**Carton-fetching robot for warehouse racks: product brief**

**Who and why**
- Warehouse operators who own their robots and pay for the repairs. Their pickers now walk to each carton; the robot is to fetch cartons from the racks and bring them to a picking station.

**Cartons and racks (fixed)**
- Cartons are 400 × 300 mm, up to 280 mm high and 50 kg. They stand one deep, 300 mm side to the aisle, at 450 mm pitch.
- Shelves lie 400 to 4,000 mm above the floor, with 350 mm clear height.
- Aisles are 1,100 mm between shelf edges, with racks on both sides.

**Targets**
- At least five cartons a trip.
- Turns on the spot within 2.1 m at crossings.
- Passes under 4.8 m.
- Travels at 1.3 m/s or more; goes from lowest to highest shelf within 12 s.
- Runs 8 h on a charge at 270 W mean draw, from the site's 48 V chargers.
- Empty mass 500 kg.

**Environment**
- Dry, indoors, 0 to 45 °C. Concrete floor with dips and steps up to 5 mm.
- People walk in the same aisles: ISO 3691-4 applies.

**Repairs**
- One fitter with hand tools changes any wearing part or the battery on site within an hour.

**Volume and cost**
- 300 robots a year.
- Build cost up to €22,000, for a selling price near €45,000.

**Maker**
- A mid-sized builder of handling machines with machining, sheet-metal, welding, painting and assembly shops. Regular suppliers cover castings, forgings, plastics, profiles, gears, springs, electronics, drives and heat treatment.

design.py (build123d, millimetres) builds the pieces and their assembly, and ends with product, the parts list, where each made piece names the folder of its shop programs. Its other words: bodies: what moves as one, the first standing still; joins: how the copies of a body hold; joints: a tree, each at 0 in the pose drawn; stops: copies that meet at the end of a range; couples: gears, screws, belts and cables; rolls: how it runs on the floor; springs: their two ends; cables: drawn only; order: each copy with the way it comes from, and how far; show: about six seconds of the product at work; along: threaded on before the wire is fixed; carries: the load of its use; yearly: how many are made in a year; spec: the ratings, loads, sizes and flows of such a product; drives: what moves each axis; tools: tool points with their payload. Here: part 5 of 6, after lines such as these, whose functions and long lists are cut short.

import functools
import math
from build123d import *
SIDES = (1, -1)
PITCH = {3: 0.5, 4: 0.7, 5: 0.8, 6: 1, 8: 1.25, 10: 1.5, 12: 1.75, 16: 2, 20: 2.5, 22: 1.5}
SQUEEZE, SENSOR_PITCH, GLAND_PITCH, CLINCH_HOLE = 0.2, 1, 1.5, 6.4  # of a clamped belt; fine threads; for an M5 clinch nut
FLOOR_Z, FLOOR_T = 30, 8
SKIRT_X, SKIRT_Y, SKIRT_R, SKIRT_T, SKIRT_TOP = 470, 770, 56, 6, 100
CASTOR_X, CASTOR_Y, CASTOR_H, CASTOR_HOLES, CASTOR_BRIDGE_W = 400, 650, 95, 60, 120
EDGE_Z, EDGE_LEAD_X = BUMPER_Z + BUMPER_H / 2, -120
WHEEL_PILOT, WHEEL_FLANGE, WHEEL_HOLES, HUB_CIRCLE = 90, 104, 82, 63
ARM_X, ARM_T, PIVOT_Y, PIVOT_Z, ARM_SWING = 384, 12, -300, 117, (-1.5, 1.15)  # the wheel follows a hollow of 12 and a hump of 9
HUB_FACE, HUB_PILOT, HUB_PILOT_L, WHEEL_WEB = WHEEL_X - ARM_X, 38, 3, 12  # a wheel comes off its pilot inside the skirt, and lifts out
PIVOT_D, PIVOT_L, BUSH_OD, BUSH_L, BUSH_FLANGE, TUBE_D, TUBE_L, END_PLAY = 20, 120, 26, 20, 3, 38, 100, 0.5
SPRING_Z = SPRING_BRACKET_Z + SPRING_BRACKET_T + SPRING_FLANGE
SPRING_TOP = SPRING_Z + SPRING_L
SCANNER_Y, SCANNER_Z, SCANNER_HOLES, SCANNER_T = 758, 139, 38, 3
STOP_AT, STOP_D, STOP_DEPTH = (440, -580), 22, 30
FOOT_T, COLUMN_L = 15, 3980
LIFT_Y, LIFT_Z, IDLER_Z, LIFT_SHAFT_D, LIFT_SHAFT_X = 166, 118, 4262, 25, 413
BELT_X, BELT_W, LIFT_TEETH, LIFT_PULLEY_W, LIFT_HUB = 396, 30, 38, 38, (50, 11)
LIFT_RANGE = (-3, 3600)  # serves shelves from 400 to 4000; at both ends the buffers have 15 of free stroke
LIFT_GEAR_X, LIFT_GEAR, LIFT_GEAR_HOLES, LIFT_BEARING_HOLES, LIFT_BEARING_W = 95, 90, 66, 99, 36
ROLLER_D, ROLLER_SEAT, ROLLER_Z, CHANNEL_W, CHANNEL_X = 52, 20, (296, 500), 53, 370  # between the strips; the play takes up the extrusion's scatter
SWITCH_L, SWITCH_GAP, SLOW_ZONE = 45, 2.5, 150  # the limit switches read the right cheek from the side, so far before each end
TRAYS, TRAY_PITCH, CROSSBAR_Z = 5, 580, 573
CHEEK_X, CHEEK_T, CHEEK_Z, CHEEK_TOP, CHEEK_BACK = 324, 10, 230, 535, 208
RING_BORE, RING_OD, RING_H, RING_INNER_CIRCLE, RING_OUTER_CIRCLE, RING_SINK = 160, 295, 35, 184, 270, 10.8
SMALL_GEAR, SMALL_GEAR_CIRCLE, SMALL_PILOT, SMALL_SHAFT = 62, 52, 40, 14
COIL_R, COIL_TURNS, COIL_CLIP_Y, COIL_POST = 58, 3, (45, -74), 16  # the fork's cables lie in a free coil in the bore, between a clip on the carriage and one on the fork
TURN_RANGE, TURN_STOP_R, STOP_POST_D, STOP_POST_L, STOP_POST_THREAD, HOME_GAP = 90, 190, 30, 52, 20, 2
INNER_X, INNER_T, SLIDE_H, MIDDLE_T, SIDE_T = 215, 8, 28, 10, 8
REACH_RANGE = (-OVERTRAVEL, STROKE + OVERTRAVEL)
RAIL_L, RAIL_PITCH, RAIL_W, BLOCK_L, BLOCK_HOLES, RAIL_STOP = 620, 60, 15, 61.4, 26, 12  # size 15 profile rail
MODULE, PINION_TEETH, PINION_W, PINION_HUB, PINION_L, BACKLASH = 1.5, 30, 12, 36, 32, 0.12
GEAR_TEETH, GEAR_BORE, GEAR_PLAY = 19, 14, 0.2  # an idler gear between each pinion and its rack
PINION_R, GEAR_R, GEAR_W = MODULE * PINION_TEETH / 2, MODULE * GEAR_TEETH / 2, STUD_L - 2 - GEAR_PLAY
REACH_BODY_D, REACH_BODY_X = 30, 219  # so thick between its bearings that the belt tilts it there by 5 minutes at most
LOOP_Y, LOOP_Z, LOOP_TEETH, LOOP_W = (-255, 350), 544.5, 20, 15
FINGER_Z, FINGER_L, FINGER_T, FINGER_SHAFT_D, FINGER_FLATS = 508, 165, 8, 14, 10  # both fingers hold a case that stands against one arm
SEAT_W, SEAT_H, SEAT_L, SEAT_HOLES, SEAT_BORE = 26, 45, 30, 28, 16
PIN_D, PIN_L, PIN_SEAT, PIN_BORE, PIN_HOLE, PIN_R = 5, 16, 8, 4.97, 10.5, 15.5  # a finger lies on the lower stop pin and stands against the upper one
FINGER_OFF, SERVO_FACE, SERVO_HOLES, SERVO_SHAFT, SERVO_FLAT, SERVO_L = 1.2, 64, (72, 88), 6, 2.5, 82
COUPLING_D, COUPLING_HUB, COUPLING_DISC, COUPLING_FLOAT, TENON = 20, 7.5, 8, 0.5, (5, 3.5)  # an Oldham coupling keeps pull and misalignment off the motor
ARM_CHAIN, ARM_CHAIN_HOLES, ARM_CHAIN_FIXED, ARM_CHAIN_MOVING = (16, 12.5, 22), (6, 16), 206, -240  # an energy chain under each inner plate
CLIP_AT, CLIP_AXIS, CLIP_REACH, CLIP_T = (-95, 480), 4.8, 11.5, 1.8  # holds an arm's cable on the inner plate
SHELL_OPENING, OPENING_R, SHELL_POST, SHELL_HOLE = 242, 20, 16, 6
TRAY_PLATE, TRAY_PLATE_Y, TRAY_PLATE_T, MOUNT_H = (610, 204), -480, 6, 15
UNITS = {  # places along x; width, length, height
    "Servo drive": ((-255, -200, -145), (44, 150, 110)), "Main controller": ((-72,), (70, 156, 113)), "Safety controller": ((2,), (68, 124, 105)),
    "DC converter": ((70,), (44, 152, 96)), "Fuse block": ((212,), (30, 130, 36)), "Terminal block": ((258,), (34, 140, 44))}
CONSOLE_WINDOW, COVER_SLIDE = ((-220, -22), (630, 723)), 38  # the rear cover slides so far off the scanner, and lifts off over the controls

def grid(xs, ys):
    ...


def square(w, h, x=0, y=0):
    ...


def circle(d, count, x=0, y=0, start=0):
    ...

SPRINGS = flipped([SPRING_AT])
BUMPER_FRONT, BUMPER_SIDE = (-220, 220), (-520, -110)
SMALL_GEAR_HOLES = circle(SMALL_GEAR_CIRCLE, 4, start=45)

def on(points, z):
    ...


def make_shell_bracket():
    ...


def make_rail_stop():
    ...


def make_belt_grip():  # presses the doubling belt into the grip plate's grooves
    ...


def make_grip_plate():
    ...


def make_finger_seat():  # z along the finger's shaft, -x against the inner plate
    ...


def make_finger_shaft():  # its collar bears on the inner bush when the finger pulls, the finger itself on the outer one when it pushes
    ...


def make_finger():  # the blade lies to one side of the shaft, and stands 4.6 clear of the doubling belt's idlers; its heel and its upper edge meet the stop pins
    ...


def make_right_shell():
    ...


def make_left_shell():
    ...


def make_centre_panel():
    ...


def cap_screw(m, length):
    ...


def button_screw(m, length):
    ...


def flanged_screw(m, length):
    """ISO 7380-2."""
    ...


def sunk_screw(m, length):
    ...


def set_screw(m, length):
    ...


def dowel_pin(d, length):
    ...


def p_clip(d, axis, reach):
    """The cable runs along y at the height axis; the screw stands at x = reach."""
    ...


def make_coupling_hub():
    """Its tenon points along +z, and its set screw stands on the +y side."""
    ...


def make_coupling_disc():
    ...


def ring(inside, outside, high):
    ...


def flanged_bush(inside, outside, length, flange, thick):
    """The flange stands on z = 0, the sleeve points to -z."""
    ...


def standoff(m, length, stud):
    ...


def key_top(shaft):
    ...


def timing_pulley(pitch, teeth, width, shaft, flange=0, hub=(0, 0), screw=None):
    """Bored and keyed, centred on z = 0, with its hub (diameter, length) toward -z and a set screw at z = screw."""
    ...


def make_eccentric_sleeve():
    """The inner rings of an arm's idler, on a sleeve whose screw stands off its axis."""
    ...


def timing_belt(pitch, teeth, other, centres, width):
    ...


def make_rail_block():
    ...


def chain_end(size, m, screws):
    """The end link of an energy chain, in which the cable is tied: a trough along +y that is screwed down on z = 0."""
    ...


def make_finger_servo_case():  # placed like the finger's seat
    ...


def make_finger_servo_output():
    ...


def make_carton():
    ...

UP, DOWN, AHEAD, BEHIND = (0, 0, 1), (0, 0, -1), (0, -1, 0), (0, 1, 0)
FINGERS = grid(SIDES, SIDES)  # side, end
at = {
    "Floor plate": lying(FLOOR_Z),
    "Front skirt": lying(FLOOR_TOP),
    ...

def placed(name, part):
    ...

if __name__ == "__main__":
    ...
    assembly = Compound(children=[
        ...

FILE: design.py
        *placed("Rail block", make_rail_block()),  # Rail block
        *placed("Rail screw", cap_screw(4, 16)),  # Rail screw
        *placed("Rail stop", make_rail_stop()),  # Rail stop
        *placed("Rail stop screw", cap_screw(4, 20)),  # Rail stop screw
        *placed("Outer block screw", cap_screw(4, 12)),  # Outer block screw
        *placed("Inner block screw", cap_screw(4, 14)),  # Inner block screw
        *placed("Arm idler pulley", timing_pulley(5, LOOP_TEETH, LOOP_W + 4, 10, 2)),  # Arm idler pulley
        *placed("Arm idler bearing", make_eccentric_sleeve()),  # Arm idler bearing
        *placed("Arm idler screw", cap_screw(5, 40)),  # Arm idler screw
        *placed("Doubling belt", timing_belt(5, LOOP_TEETH, LOOP_TEETH, LOOP_Y[1] - LOOP_Y[0], LOOP_W)),  # Doubling belt
        *placed("Belt grip", make_belt_grip()),  # Belt grip
        *placed("Grip plate", make_grip_plate()),  # Grip plate
        *placed("Outer grip screw", cap_screw(4, 30)),  # Outer grip screw
        *placed("Inner grip screw", sunk_screw(4, 30)),  # Inner grip screw
        *placed("Cable clip", p_clip(5, CLIP_AXIS, CLIP_REACH)),  # Cable clip
        *placed("Clip screw", button_screw(5, 10)),  # Clip screw
        *placed("Arm chain end", chain_end(ARM_CHAIN, 3, grid([0], ARM_CHAIN_HOLES))),  # Arm chain end
        *placed("Arm chain screw", button_screw(3, 8)),  # Arm chain screw
        *placed("Finger seat", make_finger_seat()),  # Finger seat
        *placed("Seat screw", sunk_screw(4, 20)),  # Seat screw
        *placed("Finger bush", flanged_bush(FINGER_SHAFT_D + 0.01, SEAT_BORE + 0.04, 12, 22, 1)),  # Finger bush
        *placed("Finger servo", make_finger_servo_case()),  # Finger servo
        *placed("Finger servo output", make_finger_servo_output()),  # Finger servo output
        *placed("Servo screw", sunk_screw(4, 12)),  # Servo screw
        *placed("Finger shaft", make_finger_shaft()),  # Finger shaft
        *placed("Finger stop pin", dowel_pin(PIN_D, PIN_L)),  # Finger stop pin
        *placed("Coupling hub", make_coupling_hub()),  # Coupling hub
        *placed("Coupling disc", make_coupling_disc()),  # Coupling disc
        *placed("Coupling set screw", set_screw(4, 6)),  # Coupling set screw
        *placed("Finger", make_finger()),  # Finger
        *placed("Finger washer", ring(6.4, 18, 1.6)),  # Finger washer
        *placed("Finger screw", button_screw(6, 12)),  # Finger screw
        *placed("Shell bracket", make_shell_bracket()),  # Shell bracket
        *placed("Shell bracket screw", button_screw(4, 12)),  # Shell bracket screw
        *placed("Shell post", standoff(4, SHELL_POST, 8)),  # Shell post
        *placed("Right shroud shell", make_right_shell()),  # Right shroud shell
        *placed("Left shroud shell", make_left_shell()),  # Left shroud shell
        *placed("Shell screw", flanged_screw(4, 10)),  # Shell screw
        *placed("Centre panel", make_centre_panel()),  # Centre panel
        *placed("Panel post", standoff(5, 40, 8)),  # Panel post
        *placed("Panel screw", flanged_screw(5, 10)),  # Panel screw
        *placed("Carton", make_carton()),  # Carton
    ])


def every(name, part=0, parts=1):
    """The names of a piece's copies; with parts, one of so many equal shares of them."""
    share = len(at[name]) // parts
    return [f"{name}-{k + 1}" for k in range(part * share, (part + 1) * share)]


def all_of(*names, part=0, parts=1):
    return [copy for name in names for copy in every(name, part, parts)]


def origin(copy):
    name, _, k = copy.rpartition("-")
    return tuple(round(v, 3) for v in at[name][int(k) - 1].position)


def made(folder, material, finish):
    return {"folder": folder, "material": material, "finish": finish}


def bought(name, material, finish, grams=None, threads=None, **more):
    return {"bought": name, "material": material, "finish": finish, **({"grams": grams} if grams else {}), **({"threads": threads} if threads else {}), **more}


def thread(male, m, start, end, pitch=None):
    return {"male": male, "d": m, "pitch": pitch or PITCH[m], "from": start, "to": end}


def inner_threads(m, starts, depth, pitch=None):
    return [thread(False, m, (x, y, z), (x, y, z + depth), pitch) for x, y, z in starts]


def outer_thread(m, z0, z1, pitch=None):
    return [thread(True, m, (0, 0, z0), (0, 0, z1), pitch)]


def post_threads(m, length, stud):
    return outer_thread(m, 0, -stud) + inner_threads(m, [(0, 0, length)], -min(length - 1, 2.4 * m))


def hub_thread(z, r, shaft):
    return [thread(False, 5, (0, r, z), (0, key_top(shaft) + 0.3, z))]


S235, C45, AL, AL_SHEET, AL_PROFILE = "mild steel S235", "steel C45", "aluminium 6061-T6", "aluminium 5052-H32", "aluminium 6063-T6"
BLACK, DARK, GREY, PALE, BLUE, ZINC, ANODISED, MOTOR = "#1d1d20 paint", "#3a3a3d paint", "#a9a9a6 paint", "#bfc0c0 paint", "#2236a8 paint", "zinc steel", "anodised aluminium", "black paint"
CASTOR = "twin-wheel swivel castor 65, polyurethane, 300 kg"
WHEEL_DRIVE = "servo gear motor 48 V 750 W, 2.39 N m at 3000 rpm, encoder, 3.2 N m brake, planetary wheel reducer 20:1, IP65"
LIFT_DRIVE = "servo gear motor 48 V 1500 W, 4.77 N m at 3000 rpm, multi-turn absolute encoder, 6 N m brake, hollow-shaft right-angle reducer 25:1"
TURN_DRIVE = "servo gear motor 48 V 400 W with built-in drive, 1.27 N m at 3000 rpm, absolute encoder, 1.3 N m brake, right-angle planetary reducer 20:1"
REACH_DRIVE = "servo gear motor 48 V 400 W with built-in drive and safely limited torque, 1.27 N m at 3000 rpm, multi-turn absolute encoder, planetary reducer 15:1 with reinforced output bearing"
FINGER_DRIVE = "planetary gear motor 24 V 6 W, 1 N m at 30 rpm, with an absolute encoder on the output, two PWM channels"
LIFT_BEARING = "two-bolt flange ball bearing unit, 25 mm bore, with grub screws, 14 kN"
LIFT_IDLER = "toothed idler pulley HTD 8M, 38 teeth, 30 mm belt, on two sealed ball bearings, bore 20"
ARM_IDLER = "toothed idler pulley HTD 5M, 20 teeth, 15 mm belt, on two sealed ball bearings and an eccentric sleeve, bore 5"
TURN_BEARING = "bolted crossed roller bearing 160 x 295 x 35, static 173 kN"
RAIL = "profile rail and carriage 15, standard, 620 long, 11.4 kN"
COUPLING = "Oldham coupling 20 x 24, bores 6 and 6, for set screws, 2.8 N m rated, 5.6 peak"
BELT_WATCH = "compact roller plunger limit switch 30 x 16, 24 V, 2 NO"
CHARGE_PLATE = "two-pole charging contact plate 60 V 40 A"

STOP_BUTTON = "emergency stop switch M22, low 40 mm mushroom head, twist release, 2 NC"
ISOLATOR = "battery isolator switch 48 V 150 A, M22"
PUSH_BUTTON = "push button switch M22, momentary, flush, lit 24 V, 2 NO"
SMALL_GEAR_THREADS = inner_threads(5, on(SMALL_GEAR_HOLES, 0), -12)
BUMPER_THREADS = ([thread(False, 5, (x, -SKIRT_Y, EDGE_Z), (x, -SKIRT_Y - 10, EDGE_Z)) for x in BUMPER_FRONT]
                  + [thread(False, 5, (s * SKIRT_X, y, EDGE_Z), (s * (SKIRT_X + 10), y, EDGE_Z)) for s in SIDES for y in BUMPER_SIDE])

pieces = {  # screws that go into metal are set with medium thread lock, set screws and the lift shaft's end screw with strong
    "Floor plate": made("floor_plate", S235, BLACK),
    "Front skirt": made("front_skirt", S235, BLACK),
    "Rear skirt": made("rear_skirt", S235, BLACK),
    "Girder": made("girder", S235, BLACK),
    "Bulkhead": made("bulkhead", S235, BLACK),
    "Outrigger": made("outrigger", S235, BLACK),
    "Castor bridge": made("castor_bridge", S235, BLACK),
    "Nose bridge": made("nose_bridge", S235, BLACK),
    "Front bridge": made("front_bridge", S235, BLACK),
    "Mast bridge": made("mast_bridge", S235, BLACK),
    "Pivot lug": made("pivot_lug", S235, BLACK),
    "Pivot cradle": made("pivot_cradle", S235, BLACK),
    "Castor plate": bought(CASTOR, "steel", ZINC, 620, inner_threads(8, on(square(CASTOR_HOLES, CASTOR_HOLES), CASTOR_H), -8)),
    "Castor fork": bought(CASTOR, "steel", "blackened steel", 520),
    "Castor wheels": bought(CASTOR, "polyurethane on steel", "#3a2c2a plastic", 560),
    "Castor screw": {"bought": "ISO4762 M8x20"},
    "Swing arm": made("swing_arm", S235, BLACK),
    "Castor pad": made("castor_pad", S235, BLACK),
    "Pivot tube": made("pivot_tube", S235, BLACK),
    "Pivot bush": bought("flanged sintered bush 20 x 26 x 20", "sintered bronze", "bronze"),
    "Pivot bolt": bought("shoulder screw 20 f9 x 120, M16, ISO 7379, 12.9", "steel", "blackened steel", None, outer_thread(16, -PIVOT_L, -PIVOT_L - 20)),
    "Pivot nut": {"bought": "ISO4035 M16"},
    "Spring bracket": made("spring_bracket", S235, BLACK),
    "Spring seat": made("spring_seat", S235, ZINC),
    "Suspension spring": made("suspension_spring", "spring steel", "blackened steel"),
    "Preload screw": {"bought": "ISO4026 M12x55"},
    "Preload nut": {"bought": "ISO4035 M12"},
    "Girder strap": made("strap", S235, BLACK),
    "Strap screw": {"bought": "ISO4762 M10x25"},
    "Wheel gear motor": bought(WHEEL_DRIVE, "aluminium and steel", MOTOR, 8200, inner_threads(8, on(square(WHEEL_HOLES, WHEEL_HOLES), 0), -12)),
    "Wheel gear motor output": bought(WHEEL_DRIVE, "steel", "steel", 1500, inner_threads(8, on(circle(HUB_CIRCLE, 6), HUB_FACE), -14)),
    "Wheel motor screw": {"bought": "ISO4762 M8x25"},
    "Drive wheel": bought("drive wheel 200 x 50, polyurethane tyre on a steel centre, 600 kg", "polyurethane on steel", "#2c2c2e plastic", 4600),
    "Wheel screw": {"bought": "ISO4762 M8x25"},
    "Lift gear motor": bought(LIFT_DRIVE, "aluminium and steel", MOTOR, 13000, inner_threads(8, on(square(LIFT_GEAR_HOLES, LIFT_GEAR_HOLES), -LIFT_GEAR / 2), 14)),
    "Lift gear motor output": bought(LIFT_DRIVE, "steel", "steel", 600),
    "Lift gear bracket": made("lift_gear_bracket", S235, BLACK),
    "Lift gear screw": {"bought": "ISO4762 M8x20"},
    "Lift bracket screw": {"bought": "ISO4762 M8x16"},
    "Lift shaft": made("lift_shaft", C45, "blackened steel"),
    "Lift pulley key": bought("parallel key DIN6885 A 8 x 7 x 32", "steel C45", "steel"),
    "Lift gear key": bought("parallel key DIN6885 A 8 x 7 x 70", "steel C45", "steel"),
    "Lift bearing housing": bought(LIFT_BEARING, "cast iron", "dark green paint", 480),
    "Lift bearing insert": bought(LIFT_BEARING, "bearing steel", "ground steel", 150),
    "Lift bearing screw": {"bought": "ISO4762 M10x25"},
    "Lift pulley": bought("timing pulley HTD 8M, 38 teeth, 30 mm belt, bore 25, keyway", "aluminium", "aluminium"),
    "Lift end washer": bought("shaft end washer 8.4 x 32 x 3", "steel", ZINC),
    "Lift end screw": {"bought": "ISO4762 M8x20"},
    "Clamped lift pulley": bought("timing pulley HTD 8M, 38 teeth, 30 mm belt, bore 25, with a seat of 50 for a locking assembly", "steel", "blackened steel"),
    "Locking assembly": bought("keyless locking assembly 25 x 50 x 20, a clamping bush with eight M6 screws, 380 N m", "steel", "steel", 250),
    "Belt switch": bought(BELT_WATCH, "zinc", "grey paint", 90),
    "Belt switch plunger": bought(BELT_WATCH, "steel", "steel", 10),
    "Belt switch screw": {"bought": "ISO4762 M4x20"},
    "Rubber mount": bought("rubber buffer mount 20 x 15 M6, stud and tapped hole", "rubber on steel", "black rubber", 14, outer_thread(6, 0, -FLOOR_T) + inner_threads(6, [(0, 0, MOUNT_H)], -8)),
    "Electronics plate": made("gear_plate", AL_SHEET, "aluminium"),
    "Mount screw": {"bought": "ISO4762 M6x12"},
    "Servo drive": bought("servo drive 48 V, 40 A, 80 A peak, CANopen, with brake output, encoder output and safe torque off", "aluminium", MOTOR, 750),
    "Main controller": bought("fanless robot controller 24 V 30 W with Wi-Fi, CAN, Ethernet and inertial sensor", "aluminium", "aluminium", 1600),
    "Safety controller": bought("two-channel safety controller 24 V with relay and delayed outputs, and three encoder inputs for safe speed and position", "PC", "yellow plastic", 540),
    "DC converter": bought("isolated DC converter 48 V to 24 V, 240 W", "aluminium", "aluminium", 800),
    "Fuse block": bought("fuse block 58 V, 125 A slow main fuse and 10 A control fuse, with precharge relay and resistor", "PA6", "black plastic", 240),
    "Terminal block": bought("distribution terminal block 150 A, 48 V and 24 V, with branch fuses", "PA6", "grey plastic", 380),
    "Contactor": bought("sealed DC contactor 150 A, coil 24 V, with mirror contact", "PA6", "black plastic", 300),
    "Unit screw": {"bought": "ISO4762 M4x8"},
    "Battery": bought("lithium iron phosphate battery 48 V 46 Ah, 250 A for 10 s, in a steel case, with fuse, BMS protection and thermistors", "steel and cells", "dark grey paint", 25000),
    "Battery screw": {"bought": "ISO4762 M8x12"},
    "Braking resistor": bought("aluminium-clad braking resistor 3 ohm 200 W with thermal cut-out", "aluminium", "aluminium", 300),
    "Charging relay": bought("normally open charging relay 60 V 50 A with a 40 A fuse, coil 24 V", "PA6", "black plastic", 160),
    "Floor camera": bought("floor code camera 24 V with ring light", "aluminium", MOTOR, 220),
    "Floor screw": {"bought": "ISO4762 M4x8"},
    "Charging block": bought(CHARGE_PLATE, "PA6", "black plastic"),
    "Charging contact": bought(CHARGE_PLATE, "copper", "copper", None, outer_thread(8, 0, -16)),
    "Contact nut": {"bought": "ISO4032 M8"},
    "Charging block screw": {"bought": "ISO4762 M5x10"},
    "Bumper": bought("safety edge 24 V on an aluminium retaining rail, bent to order", "EPDM on aluminium", "black rubber", 1700, BUMPER_THREADS),
    "Bumper screw": {"bought": "ISO7380 M5x12"},
    "Scanner bracket": made("scanner_bracket", S235, BLACK),
    "Scanner shield": made("scanner_shield", "steel DC01", BLACK),
    "Sensor hub": bought("passive sensor distributor 24 V, eight M12 sockets", "PA6", "black plastic", 140),
    "Hub screw": {"bought": "ISO7380 M5x12"},
    "Laser scanner": bought("laser scanner 24 V, 270 degrees, with protective field outputs", "PC and aluminium", "#2c3036 plastic", 170, inner_threads(3, on(square(SCANNER_HOLES, SCANNER_HOLES)[::3], 0), 6)),
    "Scanner screw": {"bought": "ISO7380 M3x8"},
    "Scanner bracket screw": {"bought": "ISO7380 M5x12"},
    "Cover post": bought("male-female hexagon standoff M5 x 30 + 8", "steel", ZINC, None, post_threads(5, 30, 8)),
    "Tall cover post": bought("male-female hexagon standoff M5 x 100 + 8", "steel", ZINC, None, post_threads(5, 100, 8)),
    "Short cover post": bought("male-female hexagon standoff M5 x 16 + 8", "steel", ZINC, None, post_threads(5, 16, 8)),
    "End cover": made("end_cover", "ABS", BLUE),
    "Rear cover": made("rear_cover", "ABS", BLUE),
    "Side cover": made("side_cover", "ABS", BLUE),
    "Deck": made("deck", AL_SHEET, GREY),
    "Deck screw": {"bought": "ISO7380 M5x10"},
    "Cover screw": bought("flanged button head socket screw M5 x 10, 10.9", "steel", ZINC, None, outer_thread(5, 0, -10)),
    "Lamp lens": made("lamp_lens", "PC", "#ffb000 plastic"),
    "Lamp board": made("lamp_board", "FR4", "white plastic"),
    "Lamp screw": {"bought": "TAPPING 2.9x9.5"},
    "Emergency stop body": bought(STOP_BUTTON, "PA6", "yellow plastic", 40, outer_thread(STOP_D, 0, -16)),
    "Emergency stop head": bought(STOP_BUTTON, "PA6", "red plastic", 14),
    "Control bracket": made("control_bracket", S235, BLACK),
    "Control bracket screw": {"bought": "ISO7380 M5x12"},
    "Panel nut": bought("panel nut M22 x 1.5", "brass", "nickel", None, inner_threads(STOP_D, [(0, 0, 0)], 6)),
    "Main switch": bought(ISOLATOR, "PA6", "black plastic", 118, outer_thread(STOP_D, 0, -16)),
    "Main switch knob": bought(ISOLATOR, "PA6", "red plastic", 12),
    "Push button body": bought(PUSH_BUTTON, "PA6", "black plastic", 24, outer_thread(STOP_D, 0, -16)),
    "Push button cap": bought(PUSH_BUTTON, "PC", "blue plastic", 3),
    "Sounder": bought("panel buzzer M22, 24 V, 90 dB", "PA6", "black plastic", 22, outer_thread(STOP_D, 0, -16)),
    "Antenna": bought("Wi-Fi puck antenna, M12 stud", "ABS", "black plastic", 60, outer_thread(12, 0, -14)),
    "Antenna nut": {"bought": "ISO4035 M12"},
    "Right column": made("right_column", AL_PROFILE, PALE),
    "Left column": made("left_column", AL_PROFILE, PALE),
    "Running strip": made("running_strip", "spring steel", "steel"),
    "Right mast foot": made("right_foot", S235, BLACK),
    "Left mast foot": made("left_foot", S235, BLACK),
    "Column foot screw": {"bought": "ISO10642 M12x40"},
    "Mast foot washer": {"bought": "ISO7089 M12"},
    "Mast foot screw": {"bought": "ISO4762 M12x30"},
    "Dowel pin": {"bought": "ISO2338 8x20"},
    "Head plate": made("head_plate", S235, DARK),
    "Tie tube": made("tie_tube", S235, DARK),
    "Head screw": {"bought": "ISO4762 M12x35"},
    "Idler cheek": made("idler_cheek", S235, DARK),
    "Idler axle": made("idler_axle", C45, "blackened steel"),
    "Lift idler pulley": bought(LIFT_IDLER, "aluminium", "aluminium"),
    "Lift idler bearing": bought(LIFT_IDLER, "bearing steel", "steel"),
    "Jack screw": {"bought": "ISO4017 M8x100"},
    "Jack nut": {"bought": "ISO4035 M8"},
    "Lift belt": bought("timing belt HTD 8M, 8 mm pitch, 30 wide, polyurethane with steel cords, 8592 long", "rubber", "black rubber", 1550, flexible=True),
    "Hood": made("hood", AL_SHEET, GREY),
    "Hood screw": {"bought": "ISO7380 M5x10"},
    "Lift buffer": bought("rubber buffer 50 x 30, M10 stud", "rubber on steel", "black rubber", 105, outer_thread(10, 0, -10)),
    "Buffer": bought("rubber buffer 30 x 20, M8 stud", "rubber on steel", "black rubber", 28, outer_thread(8, 0, -10)),
    "Safety switch": bought("inductive safety proximity switch M12 x 1, 24 V, 4 mm range, two monitored outputs, PL d", "brass", "nickel", 22, outer_thread(12, -1, -SWITCH_L, SENSOR_PITCH)),
    "Proximity switch": bought("inductive proximity limit switch M12 x 1, 24 V, 8 mm range", "brass", "nickel", 22, outer_thread(12, -1, -SWITCH_L, SENSOR_PITCH)),
    "Switch lock nut": bought("thin lock nut M12 x 1 for a sensor, 17 across flats", "brass", "nickel", None, inner_threads(12, [(0, 0, 4)], -4, SENSOR_PITCH)),
    "Crossbar": made("crossbar", AL_PROFILE, ANODISED),
    "Crossbar washer": bought("large washer ISO 7093 M8", "steel", ZINC),
    "Crossbar screw": {"bought": "ISO4762 M8x45"},
    "Tray": made("tray", "steel DC01", GREY),
    "Tray bracket": made("tray_bracket", S235, GREY),
    "Tray washer": bought("heavy washer DIN 7349 M6, 17 x 3", "steel", ZINC),
    "Tray screw": {"bought": "ISO7380 M6x40"},
    "Mast chain end": bought("end link with strain relief, of an energy chain 35 x 19, bend radius 60, 2160 long", "PA6", "black plastic"),
    "Cleat screw": {"bought": "ISO7380 M5x10"},
    "Column grommet": bought("cable grommet, bore 15, for a hole of 20 in a wall of 6", "rubber", "black rubber"),
    "Cable gland": bought("nylon cable gland M12 x 1.5 for cables of 3.5 to 7", "PA6", "grey plastic", 4, outer_thread(12, 0, -7, GLAND_PITCH)),
    "Gland nut": bought("nylon lock nut M12 x 1.5 for a gland", "PA6", "grey plastic", 1, inner_threads(12, [(0, 0, 0)], 5, GLAND_PITCH)),
    "Carriage plate": made("carriage_plate", S235, DARK),
    "Carriage rib": made("carriage_rib", S235, DARK),
    "Carriage cheek": made("cheek", S235, DARK),
    "Buffer pad": made("buffer_pad", S235, DARK),
    "Belt bracket": made("belt_bracket", S235, DARK),
    "Stop block": made("stop_block", S235, DARK),
    "Cleat bracket": made("cleat_bracket", S235, DARK),
    "Turn guard": made("turn_guard", "steel DC01", DARK),
    "Coil pan": made("coil_pan", S235, DARK),
    "Coil post": bought("male-female hexagon standoff M5 x 16 + 8", "steel", ZINC, None, post_threads(5, COIL_POST, 8)),
    "Coil clip": bought("P-clip 14 mm, band 12 wide, rubber-lined steel, M5", "steel", ZINC, 9),
    "Coil clip screw": {"bought": "ISO7380 M5x10"},
    "Lock bolt": {"bought": "ISO4762 M12x45"},
    "Lock bolt nut": {"bought": "ISO4035 M12"},
    "Guide roller": bought("combined track roller 52 with adjustable axial roller, sealed, M20 stud", "bearing steel", "ground steel", 480, outer_thread(20, 1 - CHEEK_T, -CHEEK_T - 13)),
    "Roller nut": {"bought": "ISO4035 M20"},
    "Lift belt clamp": made("lift_clamp", AL, ANODISED),
    "Lift clamp screw": {"bought": "ISO4762 M6x16"},
    "Turn bearing outer ring": bought(TURN_BEARING, "bearing steel", "ground steel", 6546),
    "Turn bearing inner ring": bought(TURN_BEARING, "bearing steel", "ground steel", 4854, inner_threads(10, on(circle(RING_INNER_CIRCLE, 12), RING_H), -RING_H)),
    "Outer ring screw": {"bought": "ISO4762 M10x35"},
    "Turn pulley": made("turn_pulley", AL, "black anodised aluminium"),
    "Turn pulley screw": {"bought": "ISO10642 M10x50"},
    "Inner ring screw": {"bought": "ISO4762 M10x60"},
    "Turn motor post": bought("male-female hexagon standoff M6 x 25 + 10", "steel", ZINC, None, post_threads(6, 25, 10)),
    "Turn motor plate": made("turn_motor_plate", S235, DARK),
    "Turn plate screw": {"bought": "ISO4762 M6x16"},
    "Turn gear motor": bought(TURN_DRIVE, "aluminium and steel", MOTOR, 3500, SMALL_GEAR_THREADS),
    "Turn gear motor output": bought(TURN_DRIVE, "steel", "steel", 130),
    "Turn motor screw": {"bought": "ISO4762 M5x16"},
    "Turn motor pulley": bought("timing pulley HTD 8M, 22 teeth, 20 mm belt, bore 14, keyway", "aluminium", "aluminium", None, hub_thread(0, 24, SMALL_SHAFT)),
    "Turn belt": bought("timing belt HTD 8M, 8 mm pitch, 20 wide, steel cords, endless, 1056 long", "rubber", "black rubber", 130, flexible=True),
    "Pulley set screw": {"bought": "ISO4026 M5x6"},
    "Fork base": made("fork_base", AL, "black anodised aluminium"),
    "Stop post": made("stop_post", S235, ZINC),
    "Stop post screw": {"bought": "ISO10642 M10x25"},
    "Fork side": made("fork_side", AL, ANODISED),
    "Fork side screw": {"bought": "ISO4762 M4x20"},
    "Fork back": made("fork_back", AL_SHEET, ANODISED),
    "Clinch nut": {"bought": "CLINCH M5"},
    "Fork back screw": {"bought": "ISO4762 M5x14"},
    "Fork tray": made("fork_tray", "stainless steel 304", "stainless steel"),
    "Grommet": bought("cable grommet, bore 6, for a hole of 12 in sheet of 2", "rubber", "black rubber"),
    "Fork tray screw": {"bought": "ISO4762 M4x10"},
    "Case guide": made("case_guide", AL, ANODISED),
    "Guide nut": bought("hardened self-clinching nut M5 for stainless sheet to 90 HRB", "precipitation-hardened stainless steel", "stainless steel", None, inner_threads(5, [(0, 0, 2)], -2.9)),
    "Guide screw": {"bought": "ISO7380 M5x20"},
    "Fork camera": bought("rack code camera 24 V with ring light", "aluminium", MOTOR, 150),
    "Case sensor": bought("photoelectric sensor 24 V with background suppression, 60 mm range, on its bracket", "PBT and steel", "black plastic", 25),
    "Board post": bought("male-female hexagon standoff M3 x 8 + 6", "steel", ZINC, None, post_threads(3, 8, 6)),
    "Fork board": made("fork_board", "FR4", "green plastic"),
    "Board screw": {"bought": "ISO7380 M3x6"},
    "Reach motor mount": made("reach_mount", AL, ANODISED),
    "Reach mount washer": bought("heavy washer DIN 7349 M6, 17 x 3", "steel", ZINC),
    "Reach mount screw": {"bought": "ISO4762 M6x25"},
    "Reach jack screw": {"bought": "ISO4017 M6x25"},
    "Reach jack nut": {"bought": "ISO4032 M6"},
    "Reach gear motor": bought(REACH_DRIVE, "aluminium and steel", MOTOR, 2500, SMALL_GEAR_THREADS),
    "Reach gear motor output": bought(REACH_DRIVE, "steel", "steel", 150),
    "Reach motor screw": {"bought": "ISO4762 M5x20"},
    "Reach motor pulley": bought("timing pulley HTD 5M, 20 teeth, 25 mm belt, bore 14, keyway", "steel", "steel", None, hub_thread(-19, 15, SMALL_SHAFT)),
    "Reach shaft pulley": bought("timing pulley HTD 5M, 36 teeth, 25 mm belt, bore 30, keyway", "steel", "steel", None, hub_thread(-19, 24, REACH_BODY_D)),
    "Reach belt": bought("timing belt HTD 5M, 5 mm pitch, 25 wide, steel cords, endless, 1420 long", "rubber", "black rubber", 145, flexible=True),
    "Reach shaft": made("reach_shaft", C45, "blackened steel"),
    "Pinion key": bought("parallel key DIN6885 A 6 x 6 x 20", "steel C45", "steel"),
    "Reach pulley key": bought("parallel key DIN6885 A 8 x 7 x 28", "steel C45", "steel"),
    "Bearing block": made("pillow", AL, ANODISED),
    "Reach bearing outer ring": {"bought": "BEARING 6804"},
    "Reach bearing inner ring": {"bought": "BEARING 6804"},
    "Bearing block screw": {"bought": "ISO4762 M6x20"},
    "Pinion": made("pinion", C45, "blackened steel"),
    "Idler gear": made("idler_gear", C45, "blackened steel"),
    "Idler gear bush": bought("flanged composite bush 12 x 14 x 7", "PTFE-lined bronze", "bronze", 3),
    "Idler stud": made("idler_stud", C45, "blackened steel"),
    "Idler gear washer": bought("large washer ISO 7093 M6", "steel", ZINC),
    "Idler gear screw": {"bought": "ISO7380 M6x12"},
    "Rack": made("rack", C45, "blackened steel"),
    "Rack screw": bought("flanged button head socket screw M5 x 20, 10.9", "steel", ZINC, None, outer_thread(5, 0, -20)),
    "Middle plate": made("middle_plate", AL, ANODISED),
    "Inner plate": made("inner_plate", AL, ANODISED),
    "Profile rail": bought(RAIL, "bearing steel", "ground steel", 890),
    "Rail block": bought(RAIL, "bearing steel", "ground steel", 180, inner_threads(4, on(square(BLOCK_HOLES, BLOCK_HOLES), SLIDE_H), -5)),
    "Rail screw": {"bought": "ISO4762 M4x16"},
    "Rail stop": made("rail_stop", AL, ANODISED),
    "Rail stop screw": {"bought": "ISO4762 M4x20"},
    "Outer block screw": {"bought": "ISO4762 M4x12"},
    "Inner block screw": {"bought": "ISO4762 M4x14"},
    "Arm idler pulley": bought(ARM_IDLER, "aluminium", "aluminium"),
    "Arm idler bearing": bought(ARM_IDLER, "bearing steel", "steel"),
    "Arm idler screw": {"bought": "ISO4762 M5x40"},
    "Doubling belt": bought("timing belt HTD 5M, 5 mm pitch, 15 wide, steel cords, endless, 1310 long", "rubber", "black rubber", 80, flexible=True),
    "Belt grip": made("belt_grip", AL, ANODISED),
    "Grip plate": made("grip_plate", S235, ZINC),
    "Outer grip screw": {"bought": "ISO4762 M4x30"},
    "Inner grip screw": {"bought": "ISO10642 M4x30"},
    "Cable clip": bought("rubber-lined P-clip for a 5 mm cable, M5", "steel", ZINC, 5),
    "Clip screw": {"bought": "ISO7380 M5x10"},
    "Arm chain end": bought("end link with strain relief, of an energy chain 16 x 12.5, bend radius 38, 590 long", "PA6", "black plastic"),
    "Arm chain screw": {"bought": "ISO7380 M3x8"},
    "Finger seat": made("finger_seat", AL, ANODISED),
    "Seat screw": {"bought": "ISO10642 M4x20"},
    "Finger bush": bought("flanged composite bush 14 x 16 x 12", "PTFE-lined bronze", "bronze", 6),
    "Finger servo": bought(FINGER_DRIVE, "steel", MOTOR, 150, [thread(False, 4, (-SEAT_W / 2, 0, -d), (6 - SEAT_W / 2, 0, -d)) for d in SERVO_HOLES]),
    "Finger servo output": bought(FINGER_DRIVE, "steel", "steel", 6),
    "Servo screw": {"bought": "ISO10642 M4x12"},
    "Finger shaft": made("finger_shaft", C45, "blackened steel"),
    "Finger stop pin": bought("hardened dowel pin 5 m6 x 16, steel, ISO 8734", "hardened steel, 60 HRC", "ground steel", 2.47),
    "Coupling hub": bought(COUPLING, "aluminium", "aluminium", None, [thread(False, 4, (0, COUPLING_D / 2, COUPLING_HUB / 2), (0, SERVO_SHAFT / 2, COUPLING_HUB / 2))]),
    "Coupling disc": bought(COUPLING, "PEEK", "beige plastic", 3),
    "Coupling set screw": {"bought": "ISO4026 M4x6"},
    "Finger": made("finger", "structural steel S355", ZINC),
    "Finger washer": bought("large washer ISO 7093 M6", "steel", ZINC),
    "Finger screw": {"bought": "ISO7380 M6x12"},
    "Shell bracket": made("shell_bracket", S235, ZINC),
    "Shell bracket screw": {"bought": "ISO7380 M4x12"},
    "Shell post": bought("male-female hexagon standoff M4 x 16 + 8", "steel", ZINC, None, post_threads(4, SHELL_POST, 8)),
    "Right shroud shell": made("right_shell", "ABS", BLUE),
    "Left shroud shell": made("left_shell", "ABS", BLUE),
    "Shell screw": bought("flanged button head socket screw M4 x 10, 10.9", "steel", ZINC, None, outer_thread(4, 0, -10)),
    "Centre panel": made("centre_panel", "ABS", BLUE),
    "Panel post": bought("male-female hexagon standoff M5 x 40 + 8", "steel", ZINC, None, post_threads(5, 40, 8)),
    "Panel screw": bought("flanged button head socket screw M5 x 10, 10.9", "steel", ZINC, None, outer_thread(5, 0, -10)),
    "Carton": bought("corrugated carton 400 x 300 x 270", "card", "#9c7f4e paint", 450, prop=True),
}

HANDS = list(enumerate(("right", "left")))
CORNERS = list(enumerate(("right rear", "right front", "left rear", "left front")))
FINGER_NAMES = list(enumerate(("right far finger", "right near finger", "left far finger", "left near finger")))
FINGERS_UP = {finger: 90 for _, finger in FINGER_NAMES}
FAR_FINGERS_UP = {finger: 90 for finger in FINGERS_UP if "far" in finger}
X = (1, 0, 0)

bodies = {
    "chassis": ["Floor plate-1"],
    "lift shaft": all_of("Lift shaft", "Lift gear motor output", "Lift pulley key", "Lift gear key", "Lift bearing insert", "Lift pulley", "Lift end washer", "Lift end screw", "Clamped lift pulley", "Locking assembly"),
    "carriage": all_of("Carriage plate", "Carriage rib", "Carriage cheek", "Buffer pad", "Belt bracket", "Stop block", "Cleat bracket", "Turn guard", "Guide roller", "Roller nut", "Lift belt clamp", "Lift clamp screw", "Turn bearing outer ring", "Outer ring screw",
                       "Turn motor post", "Turn motor plate", "Turn plate screw", "Turn gear motor", "Turn motor screw", "Turn belt", "Buffer", "Coil pan", "Lock bolt", "Lock bolt nut", "Proximity switch")
    + every("Cleat screw", 1, 2) + ["Mast chain end-2", "Tie tube-2", "Switch lock nut-3", "Coil clip-1", "Coil clip screw-1"],
    "turn motor": ["Turn gear motor output-1", "Turn motor pulley-1", "Pulley set screw-1"],
    "fork": all_of("Turn bearing inner ring", "Turn pulley", "Turn pulley screw", "Inner ring screw", "Fork base", "Stop post", "Stop post screw", "Fork side", "Fork side screw", "Fork back", "Clinch nut", "Fork back screw",
                   "Fork tray", "Cable gland", "Gland nut", "Fork tray screw", "Case guide", "Guide nut", "Guide screw", "Fork camera", "Case sensor", "Board post", "Fork board", "Board screw",
                   "Reach motor mount", "Reach gear motor", "Reach motor screw", "Reach belt", "Bearing block", "Reach bearing outer ring", "Bearing block screw", "Idler gear screw", "Outer block screw",
                   "Reach mount washer", "Reach mount screw", "Reach jack screw", "Reach jack nut", "Idler stud", "Idler gear washer", "Coil post",
                   "Outer grip screw", "Shell bracket", "Shell bracket screw", "Shell post", "Right shroud shell", "Left shroud shell", "Shell screw", "Centre panel", "Panel post", "Panel screw")
    + all_of("Rail block", "Belt grip", "Grip plate", "Arm chain end", "Arm chain screw", parts=2) + every("Dowel pin")[4:] + every("Switch lock nut")[3:] + ["Safety switch-3", "Coil clip-2", "Coil clip screw-2"],
    "reach motor": ["Reach gear motor output-1", "Reach motor pulley-1", "Pulley set screw-2"],
    "reach shaft": all_of("Reach shaft", "Reach shaft pulley", "Pinion key", "Reach pulley key", "Reach bearing inner ring", "Pinion") + every("Pulley set screw")[2:],
    "carton": ["Carton-1"],
}
for k, hand in HANDS:
    bodies[f"{hand} swing arm"] = (all_of("Swing arm", "Castor pad", "Spring bracket", "Pivot tube", "Pivot bush", "Wheel gear motor", "Wheel motor screw", part=k, parts=2)
                                   + all_of("Castor plate", "Castor screw", part=2 * k + 1, parts=4) + every("Spring seat", k, 4))
    bodies[f"{hand} wheel"] = all_of("Wheel gear motor output", "Drive wheel", "Wheel screw", part=k, parts=2)
    bodies[f"{hand} lift idler"] = every("Lift idler pulley", k, 2)
    bodies[f"{hand} middle stage"] = (all_of("Middle plate", "Rack", "Rack screw", "Inner block screw", "Arm idler bearing", "Arm idler screw", "Doubling belt", part=k, parts=2)
                                      + all_of("Profile rail", "Rail screw", "Rail stop", "Rail stop screw", part=k, parts=4) + every("Rail block", 2 + k, 4))
    bodies[f"{hand} inner stage"] = (all_of("Inner plate", "Inner grip screw", "Cable clip", "Clip screw", "Finger seat", "Seat screw", "Finger bush", "Finger stop pin", "Finger servo", "Servo screw", part=k, parts=2)
                                     + all_of("Profile rail", "Rail screw", "Rail stop", "Rail stop screw", "Belt grip", "Grip plate", "Arm chain end", "Arm chain screw", part=2 + k, parts=4))
    bodies[f"{hand} idler gear"] = all_of("Idler gear", "Idler gear bush", part=k, parts=2)
    bodies[f"{hand} near idler"], bodies[f"{hand} far idler"] = ([copy] for copy in every("Arm idler pulley", k, 2))
for k, corner in CORNERS:
    bodies[f"{corner} castor"], bodies[f"{corner} castor wheels"] = every("Castor fork", k, 4), every("Castor wheels", k, 4)
for k, finger in FINGER_NAMES:
    bodies[finger] = all_of("Finger", "Finger shaft", "Finger servo output", "Coupling hub", "Coupling disc", "Coupling set screw", "Finger washer", "Finger screw", part=k, parts=4)


def joint(name, kind, parent, child, copy, axis, travel=None, **more):
    """A joint whose axis passes through the origin of a copy."""
    return {"name": name, "type": kind, "on": parent, "moves": child, "at": origin(copy), "axis": axis, **({"range": travel} if travel else {}), **more}


REACH, DRIVE_PULLEYS = ("reach", "left reach"), all_of("Lift pulley", "Clamped lift pulley")
joints = [
    {"name": "lift", "type": "slide", "on": "chassis", "moves": "carriage", "at": (0, LIFT_Y, sum(ROLLER_Z) / 2), "axis": UP, "range": LIFT_RANGE},
    joint("lift shaft", "hinge", "chassis", "lift shaft", "Lift shaft-1", X),
    joint("turn", "hinge", "carriage", "fork", "Turn bearing inner ring-1", UP, (-TURN_RANGE, TURN_RANGE)),
    joint("turn motor", "hinge", "carriage", "turn motor", "Turn gear motor output-1", UP),
    joint("reach shaft", "hinge", "fork", "reach shaft", "Reach shaft-1", X),
    joint("reach motor", "hinge", "fork", "reach motor", "Reach gear motor output-1", X),
    joint("carton", "slide", "fork", "carton", "Carton-1", BEHIND, (0, 1100), loose=True, after={"turn": TURN_RANGE, **FAR_FINGERS_UP}),  # it lies free, and the fingers push or drag it
]
stops = [{"joint": "lift", "at": LIFT_RANGE[0], "between": ["Buffer pad-1", "Lift buffer-1"]}, {"joint": "lift", "at": LIFT_RANGE[1], "between": ["Buffer pad-3", "Lift buffer-3"]}]
springs = [{"copy": f"Suspension spring-{k + 1}", "from": [f"{hand} swing arm", (*SPRINGS[k], SPRING_Z)], "to": ["chassis", (*SPRINGS[k], SPRING_TOP)]} for k, hand in HANDS]
couples = [
    {"follows": "lift shaft", "drive": "lift", "ratio": -360 / (8 * LIFT_TEETH), "between": ["Lift pulley-1", "Lift belt clamp-1"], "belt": "Lift belt-1"},
    {"follows": "turn motor", "drive": "turn", "between": ["Turn motor pulley-1", "Turn pulley-1"], "belt": "Turn belt-1"},
    {"follows": "right idler gear", "drive": "reach", "ratio": -math.degrees(1 / GEAR_R), "between": ["Idler gear-1", "Rack-1"]},
    {"follows": "reach shaft", "drive": "right idler gear", "ratio": -GEAR_TEETH / PINION_TEETH, "between": ["Pinion-1", "Idler gear-1"]},
    {"follows": "left idler gear", "drive": "reach shaft", "ratio": -PINION_TEETH / GEAR_TEETH, "between": ["Idler gear-2", "Pinion-2"]},
    {"follows": "left reach", "drive": "left idler gear", "ratio": -math.radians(GEAR_R), "between": ["Rack-2", "Idler gear-2"]},
    {"follows": "reach motor", "drive": "reach shaft", "between": ["Reach motor pulley-1", "Reach shaft pulley-1"], "belt": "Reach belt-1"},
]
for (k, hand), s in zip(HANDS, SIDES):
    middle, inner, belt = f"{hand} middle stage", f"{hand} inner stage", f"Doubling belt-{k + 1}"
    near, far = every("Arm idler pulley", k, 2)
    joints += [
        joint(f"{hand} suspension", "hinge", "chassis", f"{hand} swing arm", f"Pivot tube-{k + 1}", X, ARM_SWING),
        joint(f"{hand} wheel", "hinge", f"{hand} swing arm", f"{hand} wheel", f"Drive wheel-{k + 1}", X),
        joint(f"{hand} lift idler", "hinge", "chassis", f"{hand} lift idler", f"Lift idler pulley-{k + 1}", X),
        joint(f"{hand} idler gear", "hinge", "fork", f"{hand} idler gear", f"Idler gear-{k + 1}", X),
        joint(REACH[k], "slide", "fork", middle, f"Profile rail-{k + 1}", BEHIND, REACH_RANGE, after={"turn": TURN_RANGE}),  # toward the mast the arms run out only at a tray's level
        joint(f"{hand} second stage", "slide", middle, inner, f"Profile rail-{k + 3}", BEHIND, REACH_RANGE),
        joint(f"{hand} near idler", "hinge", middle, f"{hand} near idler", near, UP),
        joint(f"{hand} far idler", "hinge", middle, f"{hand} far idler", far, UP),
    ]
    stops += [{"joint": f"{hand} suspension", "at": ARM_SWING[0], "between": [f"Swing arm-{k + 1}", "Floor plate-1"]},
              {"joint": f"{hand} suspension", "at": ARM_SWING[1], "between": [f"Swing arm-{k + 1}", f"Girder strap-{k + 1}"]}]
    for name, stage in ((REACH[k], k), (f"{hand} second stage", 2 + k)):
        stops += [{"joint": name, "at": end, "between": list(touching)} for end, touching in zip(REACH_RANGE, zip(every("Rail stop", stage, 4), every("Rail block", stage, 4)[::-1]))]
    couples += [
        {"follows": f"{hand} lift idler", "drive": "lift shaft", "between": [f"Lift idler pulley-{k + 1}", DRIVE_PULLEYS[k]], "belt": f"Lift belt-{k + 1}"},
        {"follows": f"{hand} second stage", "drive": REACH[k], "ratio": 1, "between": [f"Belt grip-{k + 3}", far], "belt": belt},
        {"follows": f"{hand} far idler", "drive": f"{hand} second stage", "ratio": -s * 360 / (5 * LOOP_TEETH), "between": [far, f"Belt grip-{k + 3}"], "belt": belt},
        {"follows": f"{hand} near idler", "drive": f"{hand} far idler", "between": [near, far], "belt": belt},
    ]
for k, corner in CORNERS:
    joints += [joint(f"{corner} swivel", "hinge", corner.replace("front", "swing arm") if "front" in corner else "chassis", f"{corner} castor", f"Castor fork-{k + 1}", UP),
               joint(f"{corner} castor wheels", "hinge", f"{corner} castor", f"{corner} castor wheels", f"Castor wheels-{k + 1}", X)]
for (k, finger), (s, _) in zip(FINGER_NAMES, FINGERS):
    joints.append(joint(finger, "hinge", f"{HANDS[k // 2][1]} inner stage", finger, f"Finger shaft-{k + 1}", (0, s, 0), (0, 90)))
    stops += [{"joint": finger, "at": end, "between": [f"Finger-{k + 1}", pin]} for end, pin in zip((90, 0), every("Finger stop pin", k, 4))]

# Ratings at the joints: motor torque x ratio x 0.95, less the belts' loss. Turn, reach and the lift's peak are held lower by current limits, to spare the belts.
# The lift carries 1650 N with a 50 kg case; its brake holds 3100 N. Past either limit switch it runs at 100 mm/s, and is stopped if it comes faster.
# The reach is rated at the middle stage; the fingers move twice as far and fast. Its drive lowers the limit as the lift rises, so that the fingers'
# force x their height stays under 1230 N m (300 N at the top); the empty robot stays level under that pull. The inertial sensor stops the reach if the mast leans.
# The wheels start at 0.8 m/s2 and stop at 1; with the fork over 2 m they ramp at 0.5, and run at 0.5 m/s at most. In a spin the robot's corners keep to 0.1 m/s. It spins and leaves an aisle only with the fork turned to the trays, as the ramp else stands outside the bumpers.
# Lift, turn and wheels run only while the arms are in and no case bridges the fork's mouth.
# The safety controller watches the wheels' and the lift's speed, the height and the arms-in switch on two channels, and selects the reach's torque limit by the height.
# A finger is driven to its stop pin. Lying there its motor is off, and a case that rises on the ramp lifts it freely.
drives = [
    *[{"joint": f"{hand} wheel", "by": [f"Wheel gear motor-{k + 1}", f"Wheel gear motor output-{k + 1}"], "rated": 45, "peak": 135, "speed": 860, "brake": True} for k, hand in HANDS],
    {"joint": "lift", "by": ["Lift gear motor-1", "Lift gear motor output-1"], "rated": 2200, "peak": 3000, "speed": 600, "brake": True},
    {"joint": "turn", "by": ["Turn gear motor-1", "Turn gear motor output-1"], "rated": 50, "peak": 120, "speed": 90, "brake": True},
    {"joint": "reach", "by": ["Reach gear motor-1", "Reach gear motor output-1"], "rated": 800, "peak": 1100, "speed": 250},
    *[{"joint": finger, "by": [f"Finger servo-{k + 1}", f"Finger servo output-{k + 1}"], "rated": 1, "peak": 2, "speed": 180} for k, finger in FINGER_NAMES],
]


def joined(how, firsts, seconds):
    """Joins two lists of copies in pairs; the shorter list serves equal shares of the longer."""
    return [[a, seconds[k * len(seconds) // len(firsts)], how] for k, a in enumerate(firsts)]


joins = [  # the welds are MAG fillets, stitched on sheet
    *joined("weld", all_of("Front skirt", "Rear skirt", "Girder", "Bulkhead", "Outrigger", "Pivot lug", "Pivot cradle"), ["Floor plate-1"]),
    *[[a, b, "weld"] for a in all_of("Bulkhead", "Castor bridge", "Nose bridge", "Front bridge", "Mast bridge") for b in every("Girder")],
    *joined("weld", every("Outrigger"), every("Girder")), *joined("weld", every("Pivot cradle"), every("Girder")), *joined("weld", every("Pivot cradle"), every("Pivot lug")),
    *joined("weld", all_of("Pivot tube"), every("Swing arm")), *joined("weld", every("Castor pad"), every("Swing arm")), *joined("weld", every("Spring bracket"), every("Swing arm")),
    *joined("weld", ["Tie tube-1", *every("Idler cheek")], ["Head plate-1"]),
    *joined("weld", ["Tie tube-2", *all_of("Carriage rib", "Carriage cheek", "Turn guard", "Stop block", "Cleat bracket")], ["Carriage plate-1"]),
    *joined("weld", every("Carriage rib"), every("Coil pan")),
    *joined("weld", all_of("Carriage cheek", "Carriage rib") + every("Buffer pad", 0, 2), ["Tie tube-2"]),
    *joined("weld", every("Belt bracket"), every("Carriage cheek")), *joined("weld", every("Buffer pad", 1, 2), every("Carriage cheek")),
    *joined("weld", every("Tray bracket"), every("Tray")), *joined("weld", every("Scanner shield"), every("Scanner bracket")),
    *joined("press", every("Pivot bush"), every("Pivot tube")), *joined("press", every("Finger bush"), every("Finger seat")),
    *joined("press", every("Reach bearing outer ring"), every("Bearing block")),
    *joined("press", every("Idler gear bush"), every("Idler gear")), *joined("press", every("Idler stud"), every("Bearing block")),
    *joined("press", every("Finger stop pin"), every("Finger seat")),
    *joined("clamp", all_of("Lift shaft", "Clamped lift pulley"), every("Locking assembly")),
    *joined("press", every("Clinch nut"), ["Fork back-1"]), *joined("press", every("Guide nut"), ["Fork tray-1"]),
    *joined("press", every("Dowel pin"), ["Mast bridge-1", "Mast bridge-1", "Turn pulley-1"]),
    *joined("glue", every("Lamp lens"), all_of("End cover", "Rear cover")),
    *joined("rests", every("Running strip"), all_of("Right mast foot", "Left mast foot")),
]


def put(copies, way=UP, travel=300):
    return [{"put": every(copies) if isinstance(copies, str) else copies, "from": way, "travel": travel}]


def along(copies, travel=60, way=1):
    """Each copy comes in along its own z; those that point alike go in one step."""
    steps = {}
    for copy in every(copies) if isinstance(copies, str) else copies:
        name, _, k = copy.rpartition("-")
        steps.setdefault(tuple(round(way * v, 4) + 0 for v in Plane(at[name][int(k) - 1]).z_dir), []).append(copy)
    return [step for axis, together in steps.items() for step in put(together, axis, travel)]


def group(name, *steps):
    return [{"group": name, "steps": [step for several in steps for step in several]}]


def first(*copies):
    return [{"put": list(copies)}]


def routed(copies, *path):
    return [{"put": copies, "path": path}]


def wound(name):  # the lift belts are threaded through the columns; the endless ones are laid over their pulleys while these stand slack
    return [{"put": [copy], "in_place": "wound"} for copy in every(name)]


def castor_steps(k):
    return put(all_of("Castor plate", "Castor fork", "Castor wheels", part=k, parts=4), DOWN, 150) + along(every("Castor screw", k, 4))


def wheel_steps(k, s):
    def half(name):
        return every(name, k, 2)
    name = f"{HANDS[k][1]} wheel unit"
    return (group(name, first(*half("Swing arm")), along(half("Pivot tube"), 120), put(half("Castor pad"), DOWN, 60), put(half("Spring bracket"), (-s, 0, 0), 60), along(half("Pivot bush")),
                  put(half("Wheel gear motor") + half("Wheel gear motor output"), (-s, 0, 0), 120), along(half("Wheel motor screw")), along(half("Drive wheel"), 80), along(half("Wheel screw")))
            + put([f"@{name}"]) + along(half("Pivot bolt"), 160) + routed(half("Pivot nut"), (-s * 20, 0, 0), (-s * 180, 45, 0), (0, 0, 150))
            + put(every("Spring seat", k, 4)) + put(half("Suspension spring")) + put(every("Spring seat", 2 + k, 4))
            + put(half("Girder strap")) + along(half("Strap screw")) + along(half("Preload screw"), 80) + along(half("Preload nut"))
            + put(half("Belt switch") + half("Belt switch plunger")) + along(half("Belt switch screw")) + castor_steps(2 * k + 1))

def lift_end_steps(k, s):
    def half(name):
        return every(name, k, 2)
    bearing = routed(half("Lift bearing housing") + half("Lift bearing insert"), (s * 90, 0, 0), (0, 0, 200)) + along(half("Lift bearing screw"), 160)
    pulley = routed([DRIVE_PULLEYS[k]], (s * 48, 0, 0), (0, 0, 200))
    if s > 0:
        return bearing + put("Lift pulley key") + pulley + along("Lift end washer", 90) + along("Lift end screw", 90)
    return bearing + pulley + routed(every("Locking assembly"), (s * 30, 0, 0), (0, 0, 200))  # it stays loose until the belts are tensioned


def cover_steps(k):
    return (along(every("Lamp lens", k, 2), 60, -1) + along(every("Lamp board", k, 2), 60, -1) + along(every("Lamp screw", k, 2))
            + along([f"Emergency stop body-{k + 1}", f"Emergency stop head-{k + 1}"]) + along([f"Panel nut-{k + 1}"]))


def arm_steps(k, s):
    def half(name):
        return every(name, k, 2)

    def slide(stage):
        return (along(every("Profile rail", stage, 4)) + along(every("Rail screw", stage, 4))
                + put(every("Rail block", stage, 4)[:1], BEHIND) + put(every("Rail block", stage, 4)[1:], BEHIND) + along(every("Rail stop", stage, 4)) + along(every("Rail stop screw", stage, 4)))

    def finger(n):
        def own(name):
            return every(name, n, 4)
        unit = f"{FINGER_NAMES[n][1]} drive"
        return (group(unit, first(*own("Finger seat")), along(own("Finger bush")), along(own("Finger stop pin")), along(own("Finger shaft"), 70, -1), put(own("Coupling hub") + own("Coupling disc"), (0, -FINGERS[n][1], 0), 30),
                      along(own("Finger servo") + own("Finger servo output"), 60, -1), along(own("Coupling set screw")))
                + put([f"@{unit}"], (s, 0, 0), 60) + along(own("Seat screw") + own("Servo screw")))

    hand = HANDS[k][1]
    return (group(f"{hand} inner arm", first(*half("Inner plate")), slide(2 + k), finger(2 * k), finger(2 * k + 1), along(every("Arm chain end", 2 + k, 4)), along(every("Arm chain screw", 2 + k, 4)))
            + group(f"{hand} arm", first(*half("Middle plate")), slide(k), put(half("Rack"), (-s, 0, 0), 60), along(half("Rack screw")),
                    *[along([a, b]) for a, b in zip(half("Arm idler pulley"), half("Arm idler bearing"))], along(half("Arm idler screw")),
                    put([f"@{hand} inner arm"], (-s, 0, 0), 80), along(half("Inner block screw")))
            + put([f"@{hand} arm"]) + along(half("Outer block screw")))


order = [
    # The frame is welded, drilled and coated
    *first("Floor plate-1"), *put("Girder"), *put("Bulkhead"), *put("Outrigger"), *put("Pivot cradle"), *put("Pivot lug"), *put("Front skirt"), *put("Rear skirt"),
    *put("Castor bridge"), *put("Nose bridge"), *put("Front bridge"), *put("Mast bridge"),
    # Running gear and lift drive
    *castor_steps(0), *castor_steps(2),
    *put(["Bumper-1"], AHEAD, 850), *put(["Bumper-2"], BEHIND, 850), *along("Bumper screw", 30),
    *put(all_of("Floor camera", "Braking resistor", "Charging relay")), *along("Floor screw"),
    *group("lift drive", first("Lift gear motor-1", "Lift gear motor output-1"), put("Lift gear bracket", (-1, 0, 0), 60), along("Lift gear screw")), *put(["@lift drive"]), *along("Lift bracket screw"),
    *group("keyed shaft", first("Lift shaft-1"), put("Lift gear key")), *put(["@keyed shaft"], X, 950), *lift_end_steps(0, 1), *lift_end_steps(1, -1),
    *wheel_steps(0, 1), *wheel_steps(1, -1),
    # Electrics
    *along("Rubber mount"),
    *group("electronics", first("Electronics plate-1"), put(all_of(*UNITS, "Contactor")), along("Unit screw", 150)),
    *put(["@electronics"]), *along("Mount screw", 180), *put("Battery"), *along("Battery screw", 180),
    *group("charging plate", first("Charging block-1"), along("Charging contact"), along("Contact nut")), *put(["@charging plate"], BEHIND, 60), *along("Charging block screw"),
    *[step for k in range(2) for step in group(f"scanner {k + 1}", first(f"Scanner bracket-{k + 1}"), put([f"Scanner shield-{k + 1}"]), along([f"Grommet-{k + 1}"], 15), put([f"Laser scanner-{k + 1}"]), along(every("Scanner screw", k, 2))) + put([f"@scanner {k + 1}"])],
    *along("Scanner bracket screw"), *put("Sensor hub"), *along("Hub screw"),
    *group("controls", first("Control bracket-1"), along(all_of("Main switch", "Main switch knob"), 80), *[along(all_of("Push button body", "Push button cap", part=k, parts=3)) for k in range(3)],
           along("Sounder"), along(every("Panel nut")[2:], 80)), *put(["@controls"]), *along("Control bracket screw", 120),
    # Mast
    *[step for k, hand in HANDS for step in group(f"{hand} column", first(f"{hand.title()} column-1"), put(every("Running strip", k, 2), UP, COLUMN_L),
                                               put(f"{hand.title()} mast foot", DOWN, 60), along(every("Column foot screw", k, 2))) + put([f"@{hand} column"])],
    *along("Mast foot washer"), *along("Mast foot screw"), *along(every("Dowel pin")[:4]), *along(every("Lift buffer", 0, 2)), *along(all_of("Cover post", "Tall cover post", "Short cover post")),
    *along(every("Safety switch")[:2]), *along(every("Switch lock nut")[:2]),
    *put("Crossbar", BEHIND, 100), *along("Crossbar washer"), *along("Crossbar screw"),
    *group("deck", first("Deck-1"), along("Antenna"), along("Antenna nut", 80)), *routed(["@deck"], (0, 0, 70), (0, -700, 0)), *along("Deck screw"),
    *[step for k in range(TRAYS) for step in group(f"tray {k + 1}", first(f"Tray-{k + 1}"), put([f"Tray bracket-{k + 1}"], DOWN, 80)) + routed([f"@tray {k + 1}"], (0, 0, 80), (0, 500, 0))],
    *along("Tray washer", 150), *along("Tray screw", 150),
    *group("carriage", first("Carriage plate-1"), put(["Tie tube-2"], DOWN, 80), put("Carriage rib", DOWN, 80), put("Coil pan", DOWN, 80), put(["Carriage cheek-1"], X, 80), put(["Carriage cheek-2"], (-1, 0, 0), 80), put("Belt bracket"), put("Turn guard"),
           put(all_of("Stop block", "Cleat bracket")), put(every("Buffer pad", 0, 2), DOWN, 60), put(every("Buffer pad", 1, 2)),
           along("Guide roller"), along("Roller nut", 40), along("Lock bolt nut"), along("Lock bolt"), along("Buffer", 12), along("Proximity switch"), along(["Switch lock nut-3"]), along("Turn motor post"),
           along(["Coil clip-1"]), along(["Coil clip screw-1"]),
           put(all_of("Turn bearing outer ring", "Turn bearing inner ring")), along("Outer ring screw"), put("Turn pulley"), along("Turn pulley screw"), along(every("Dowel pin")[4:]),
           group("turn drive", first("Turn gear motor-1", "Turn gear motor output-1"), put("Turn motor plate"), along("Turn motor screw"), put("Turn motor pulley"), along(["Pulley set screw-1"])),
           put(["@turn drive"]), along("Turn plate screw"), wound("Turn belt")),
    *put(["@carriage"], UP, COLUMN_L),
    *group("head", first("Head plate-1"), put(["Tie tube-1"]), put("Idler cheek"), along(every("Lift buffer", 1, 2))), *put(["@head"]), *along("Head screw"),
    *[step for k, hand in HANDS for step in group(f"{hand} idler", first(f"Idler axle-{k + 1}"), along(all_of("Lift idler pulley", "Lift idler bearing", part=k, parts=2), 100)) + put([f"@{hand} idler"])],
    *along("Jack nut"), *along("Jack screw", 130), *wound("Lift belt"), *along("Lift belt clamp"), *along("Lift clamp screw"), *put("Hood"), *along("Hood screw"),
    *[step for k in (3, 4) for step in along([f"Emergency stop body-{k}", f"Emergency stop head-{k}"])],
    *along("Column grommet", 15), *routed(["Mast chain end-1"], (60, 0, 0), (0, -900, 0)), *routed(["Mast chain end-2"], (30, 0, 0), (0, 600, 0)), *along("Cleat screw", 20),
    # Covers; the leads of their lamps and stop buttons have loops, and are plugged into the hubs while the covers stand off
    *group("front cover", first("End cover-1"), cover_steps(0)), *put(["@front cover"], AHEAD, 550),
    *group("rear cover", first("Rear cover-1"), cover_steps(1)), *routed(["@rear cover"], (0, COVER_SLIDE, 0), (0, 0, 140), (0, 500, 0)),
    *put(["Side cover-1"], X, 100), *put(["Side cover-2"], (-1, 0, 0), 100), *along("Cover screw", 200),
    # Fork
    *group("reach shaft", first("Reach shaft-1"), put("Reach pulley key"), put("Reach shaft pulley", X), along(["Pulley set screw-3"]),
           *[group(f"{hand} bearing block", first(f"Bearing block-{k + 1}"), along([f"Idler stud-{k + 1}"], 60, -1), along(all_of("Reach bearing outer ring", "Reach bearing inner ring", part=k, parts=2))) + put([f"@{hand} bearing block"], (SIDES[k], 0, 0), 80) for k, hand in HANDS],
           *[routed([f"Pinion key-{k + 1}"], (0, 0, 8), (SIDES[k] * 40, 0, 0)) for k, _ in HANDS], along("Pinion"), along(every("Pulley set screw")[3:]),
           *[group(f"{hand} idler gear", first(f"Idler gear-{k + 1}"), along(every("Idler gear bush", k, 2))) + put([f"@{hand} idler gear"], (SIDES[k], 0, 0), 60) for k, hand in HANDS],
           along("Idler gear washer"), along("Idler gear screw")),
    *group("reach drive", first("Reach gear motor-1", "Reach gear motor output-1"), put("Reach motor mount", X, 90), along("Reach motor screw"), along("Reach motor pulley", 80, -1), along(["Pulley set screw-2"])),
    *group("fork", first("Fork base-1"), put("Stop post", DOWN, 60), along("Stop post screw"), along("Panel post"), put("Fork side"), along("Fork side screw"), put(["@reach shaft"]), put(["@reach drive"], AHEAD, 150),
           wound("Reach belt"), along("Bearing block screw"), along("Reach mount washer"), along("Reach mount screw"), along("Reach jack nut"), along("Reach jack screw"),
           put(all_of("Fork camera", "Case sensor")), along(every("Fork tray screw")[6:]), along("Board post"), along("Fork board"), along("Board screw"),
           along(every("Arm chain end", 0, 2)), along(every("Arm chain screw", 0, 2)),
           arm_steps(0, 1), arm_steps(1, -1), put("Belt grip", UP, 100), wound("Doubling belt"), put("Grip plate", UP, 100), along(all_of("Outer grip screw", "Inner grip screw")),
           put("Shell bracket"), along("Shell bracket screw"), along("Shell post")),
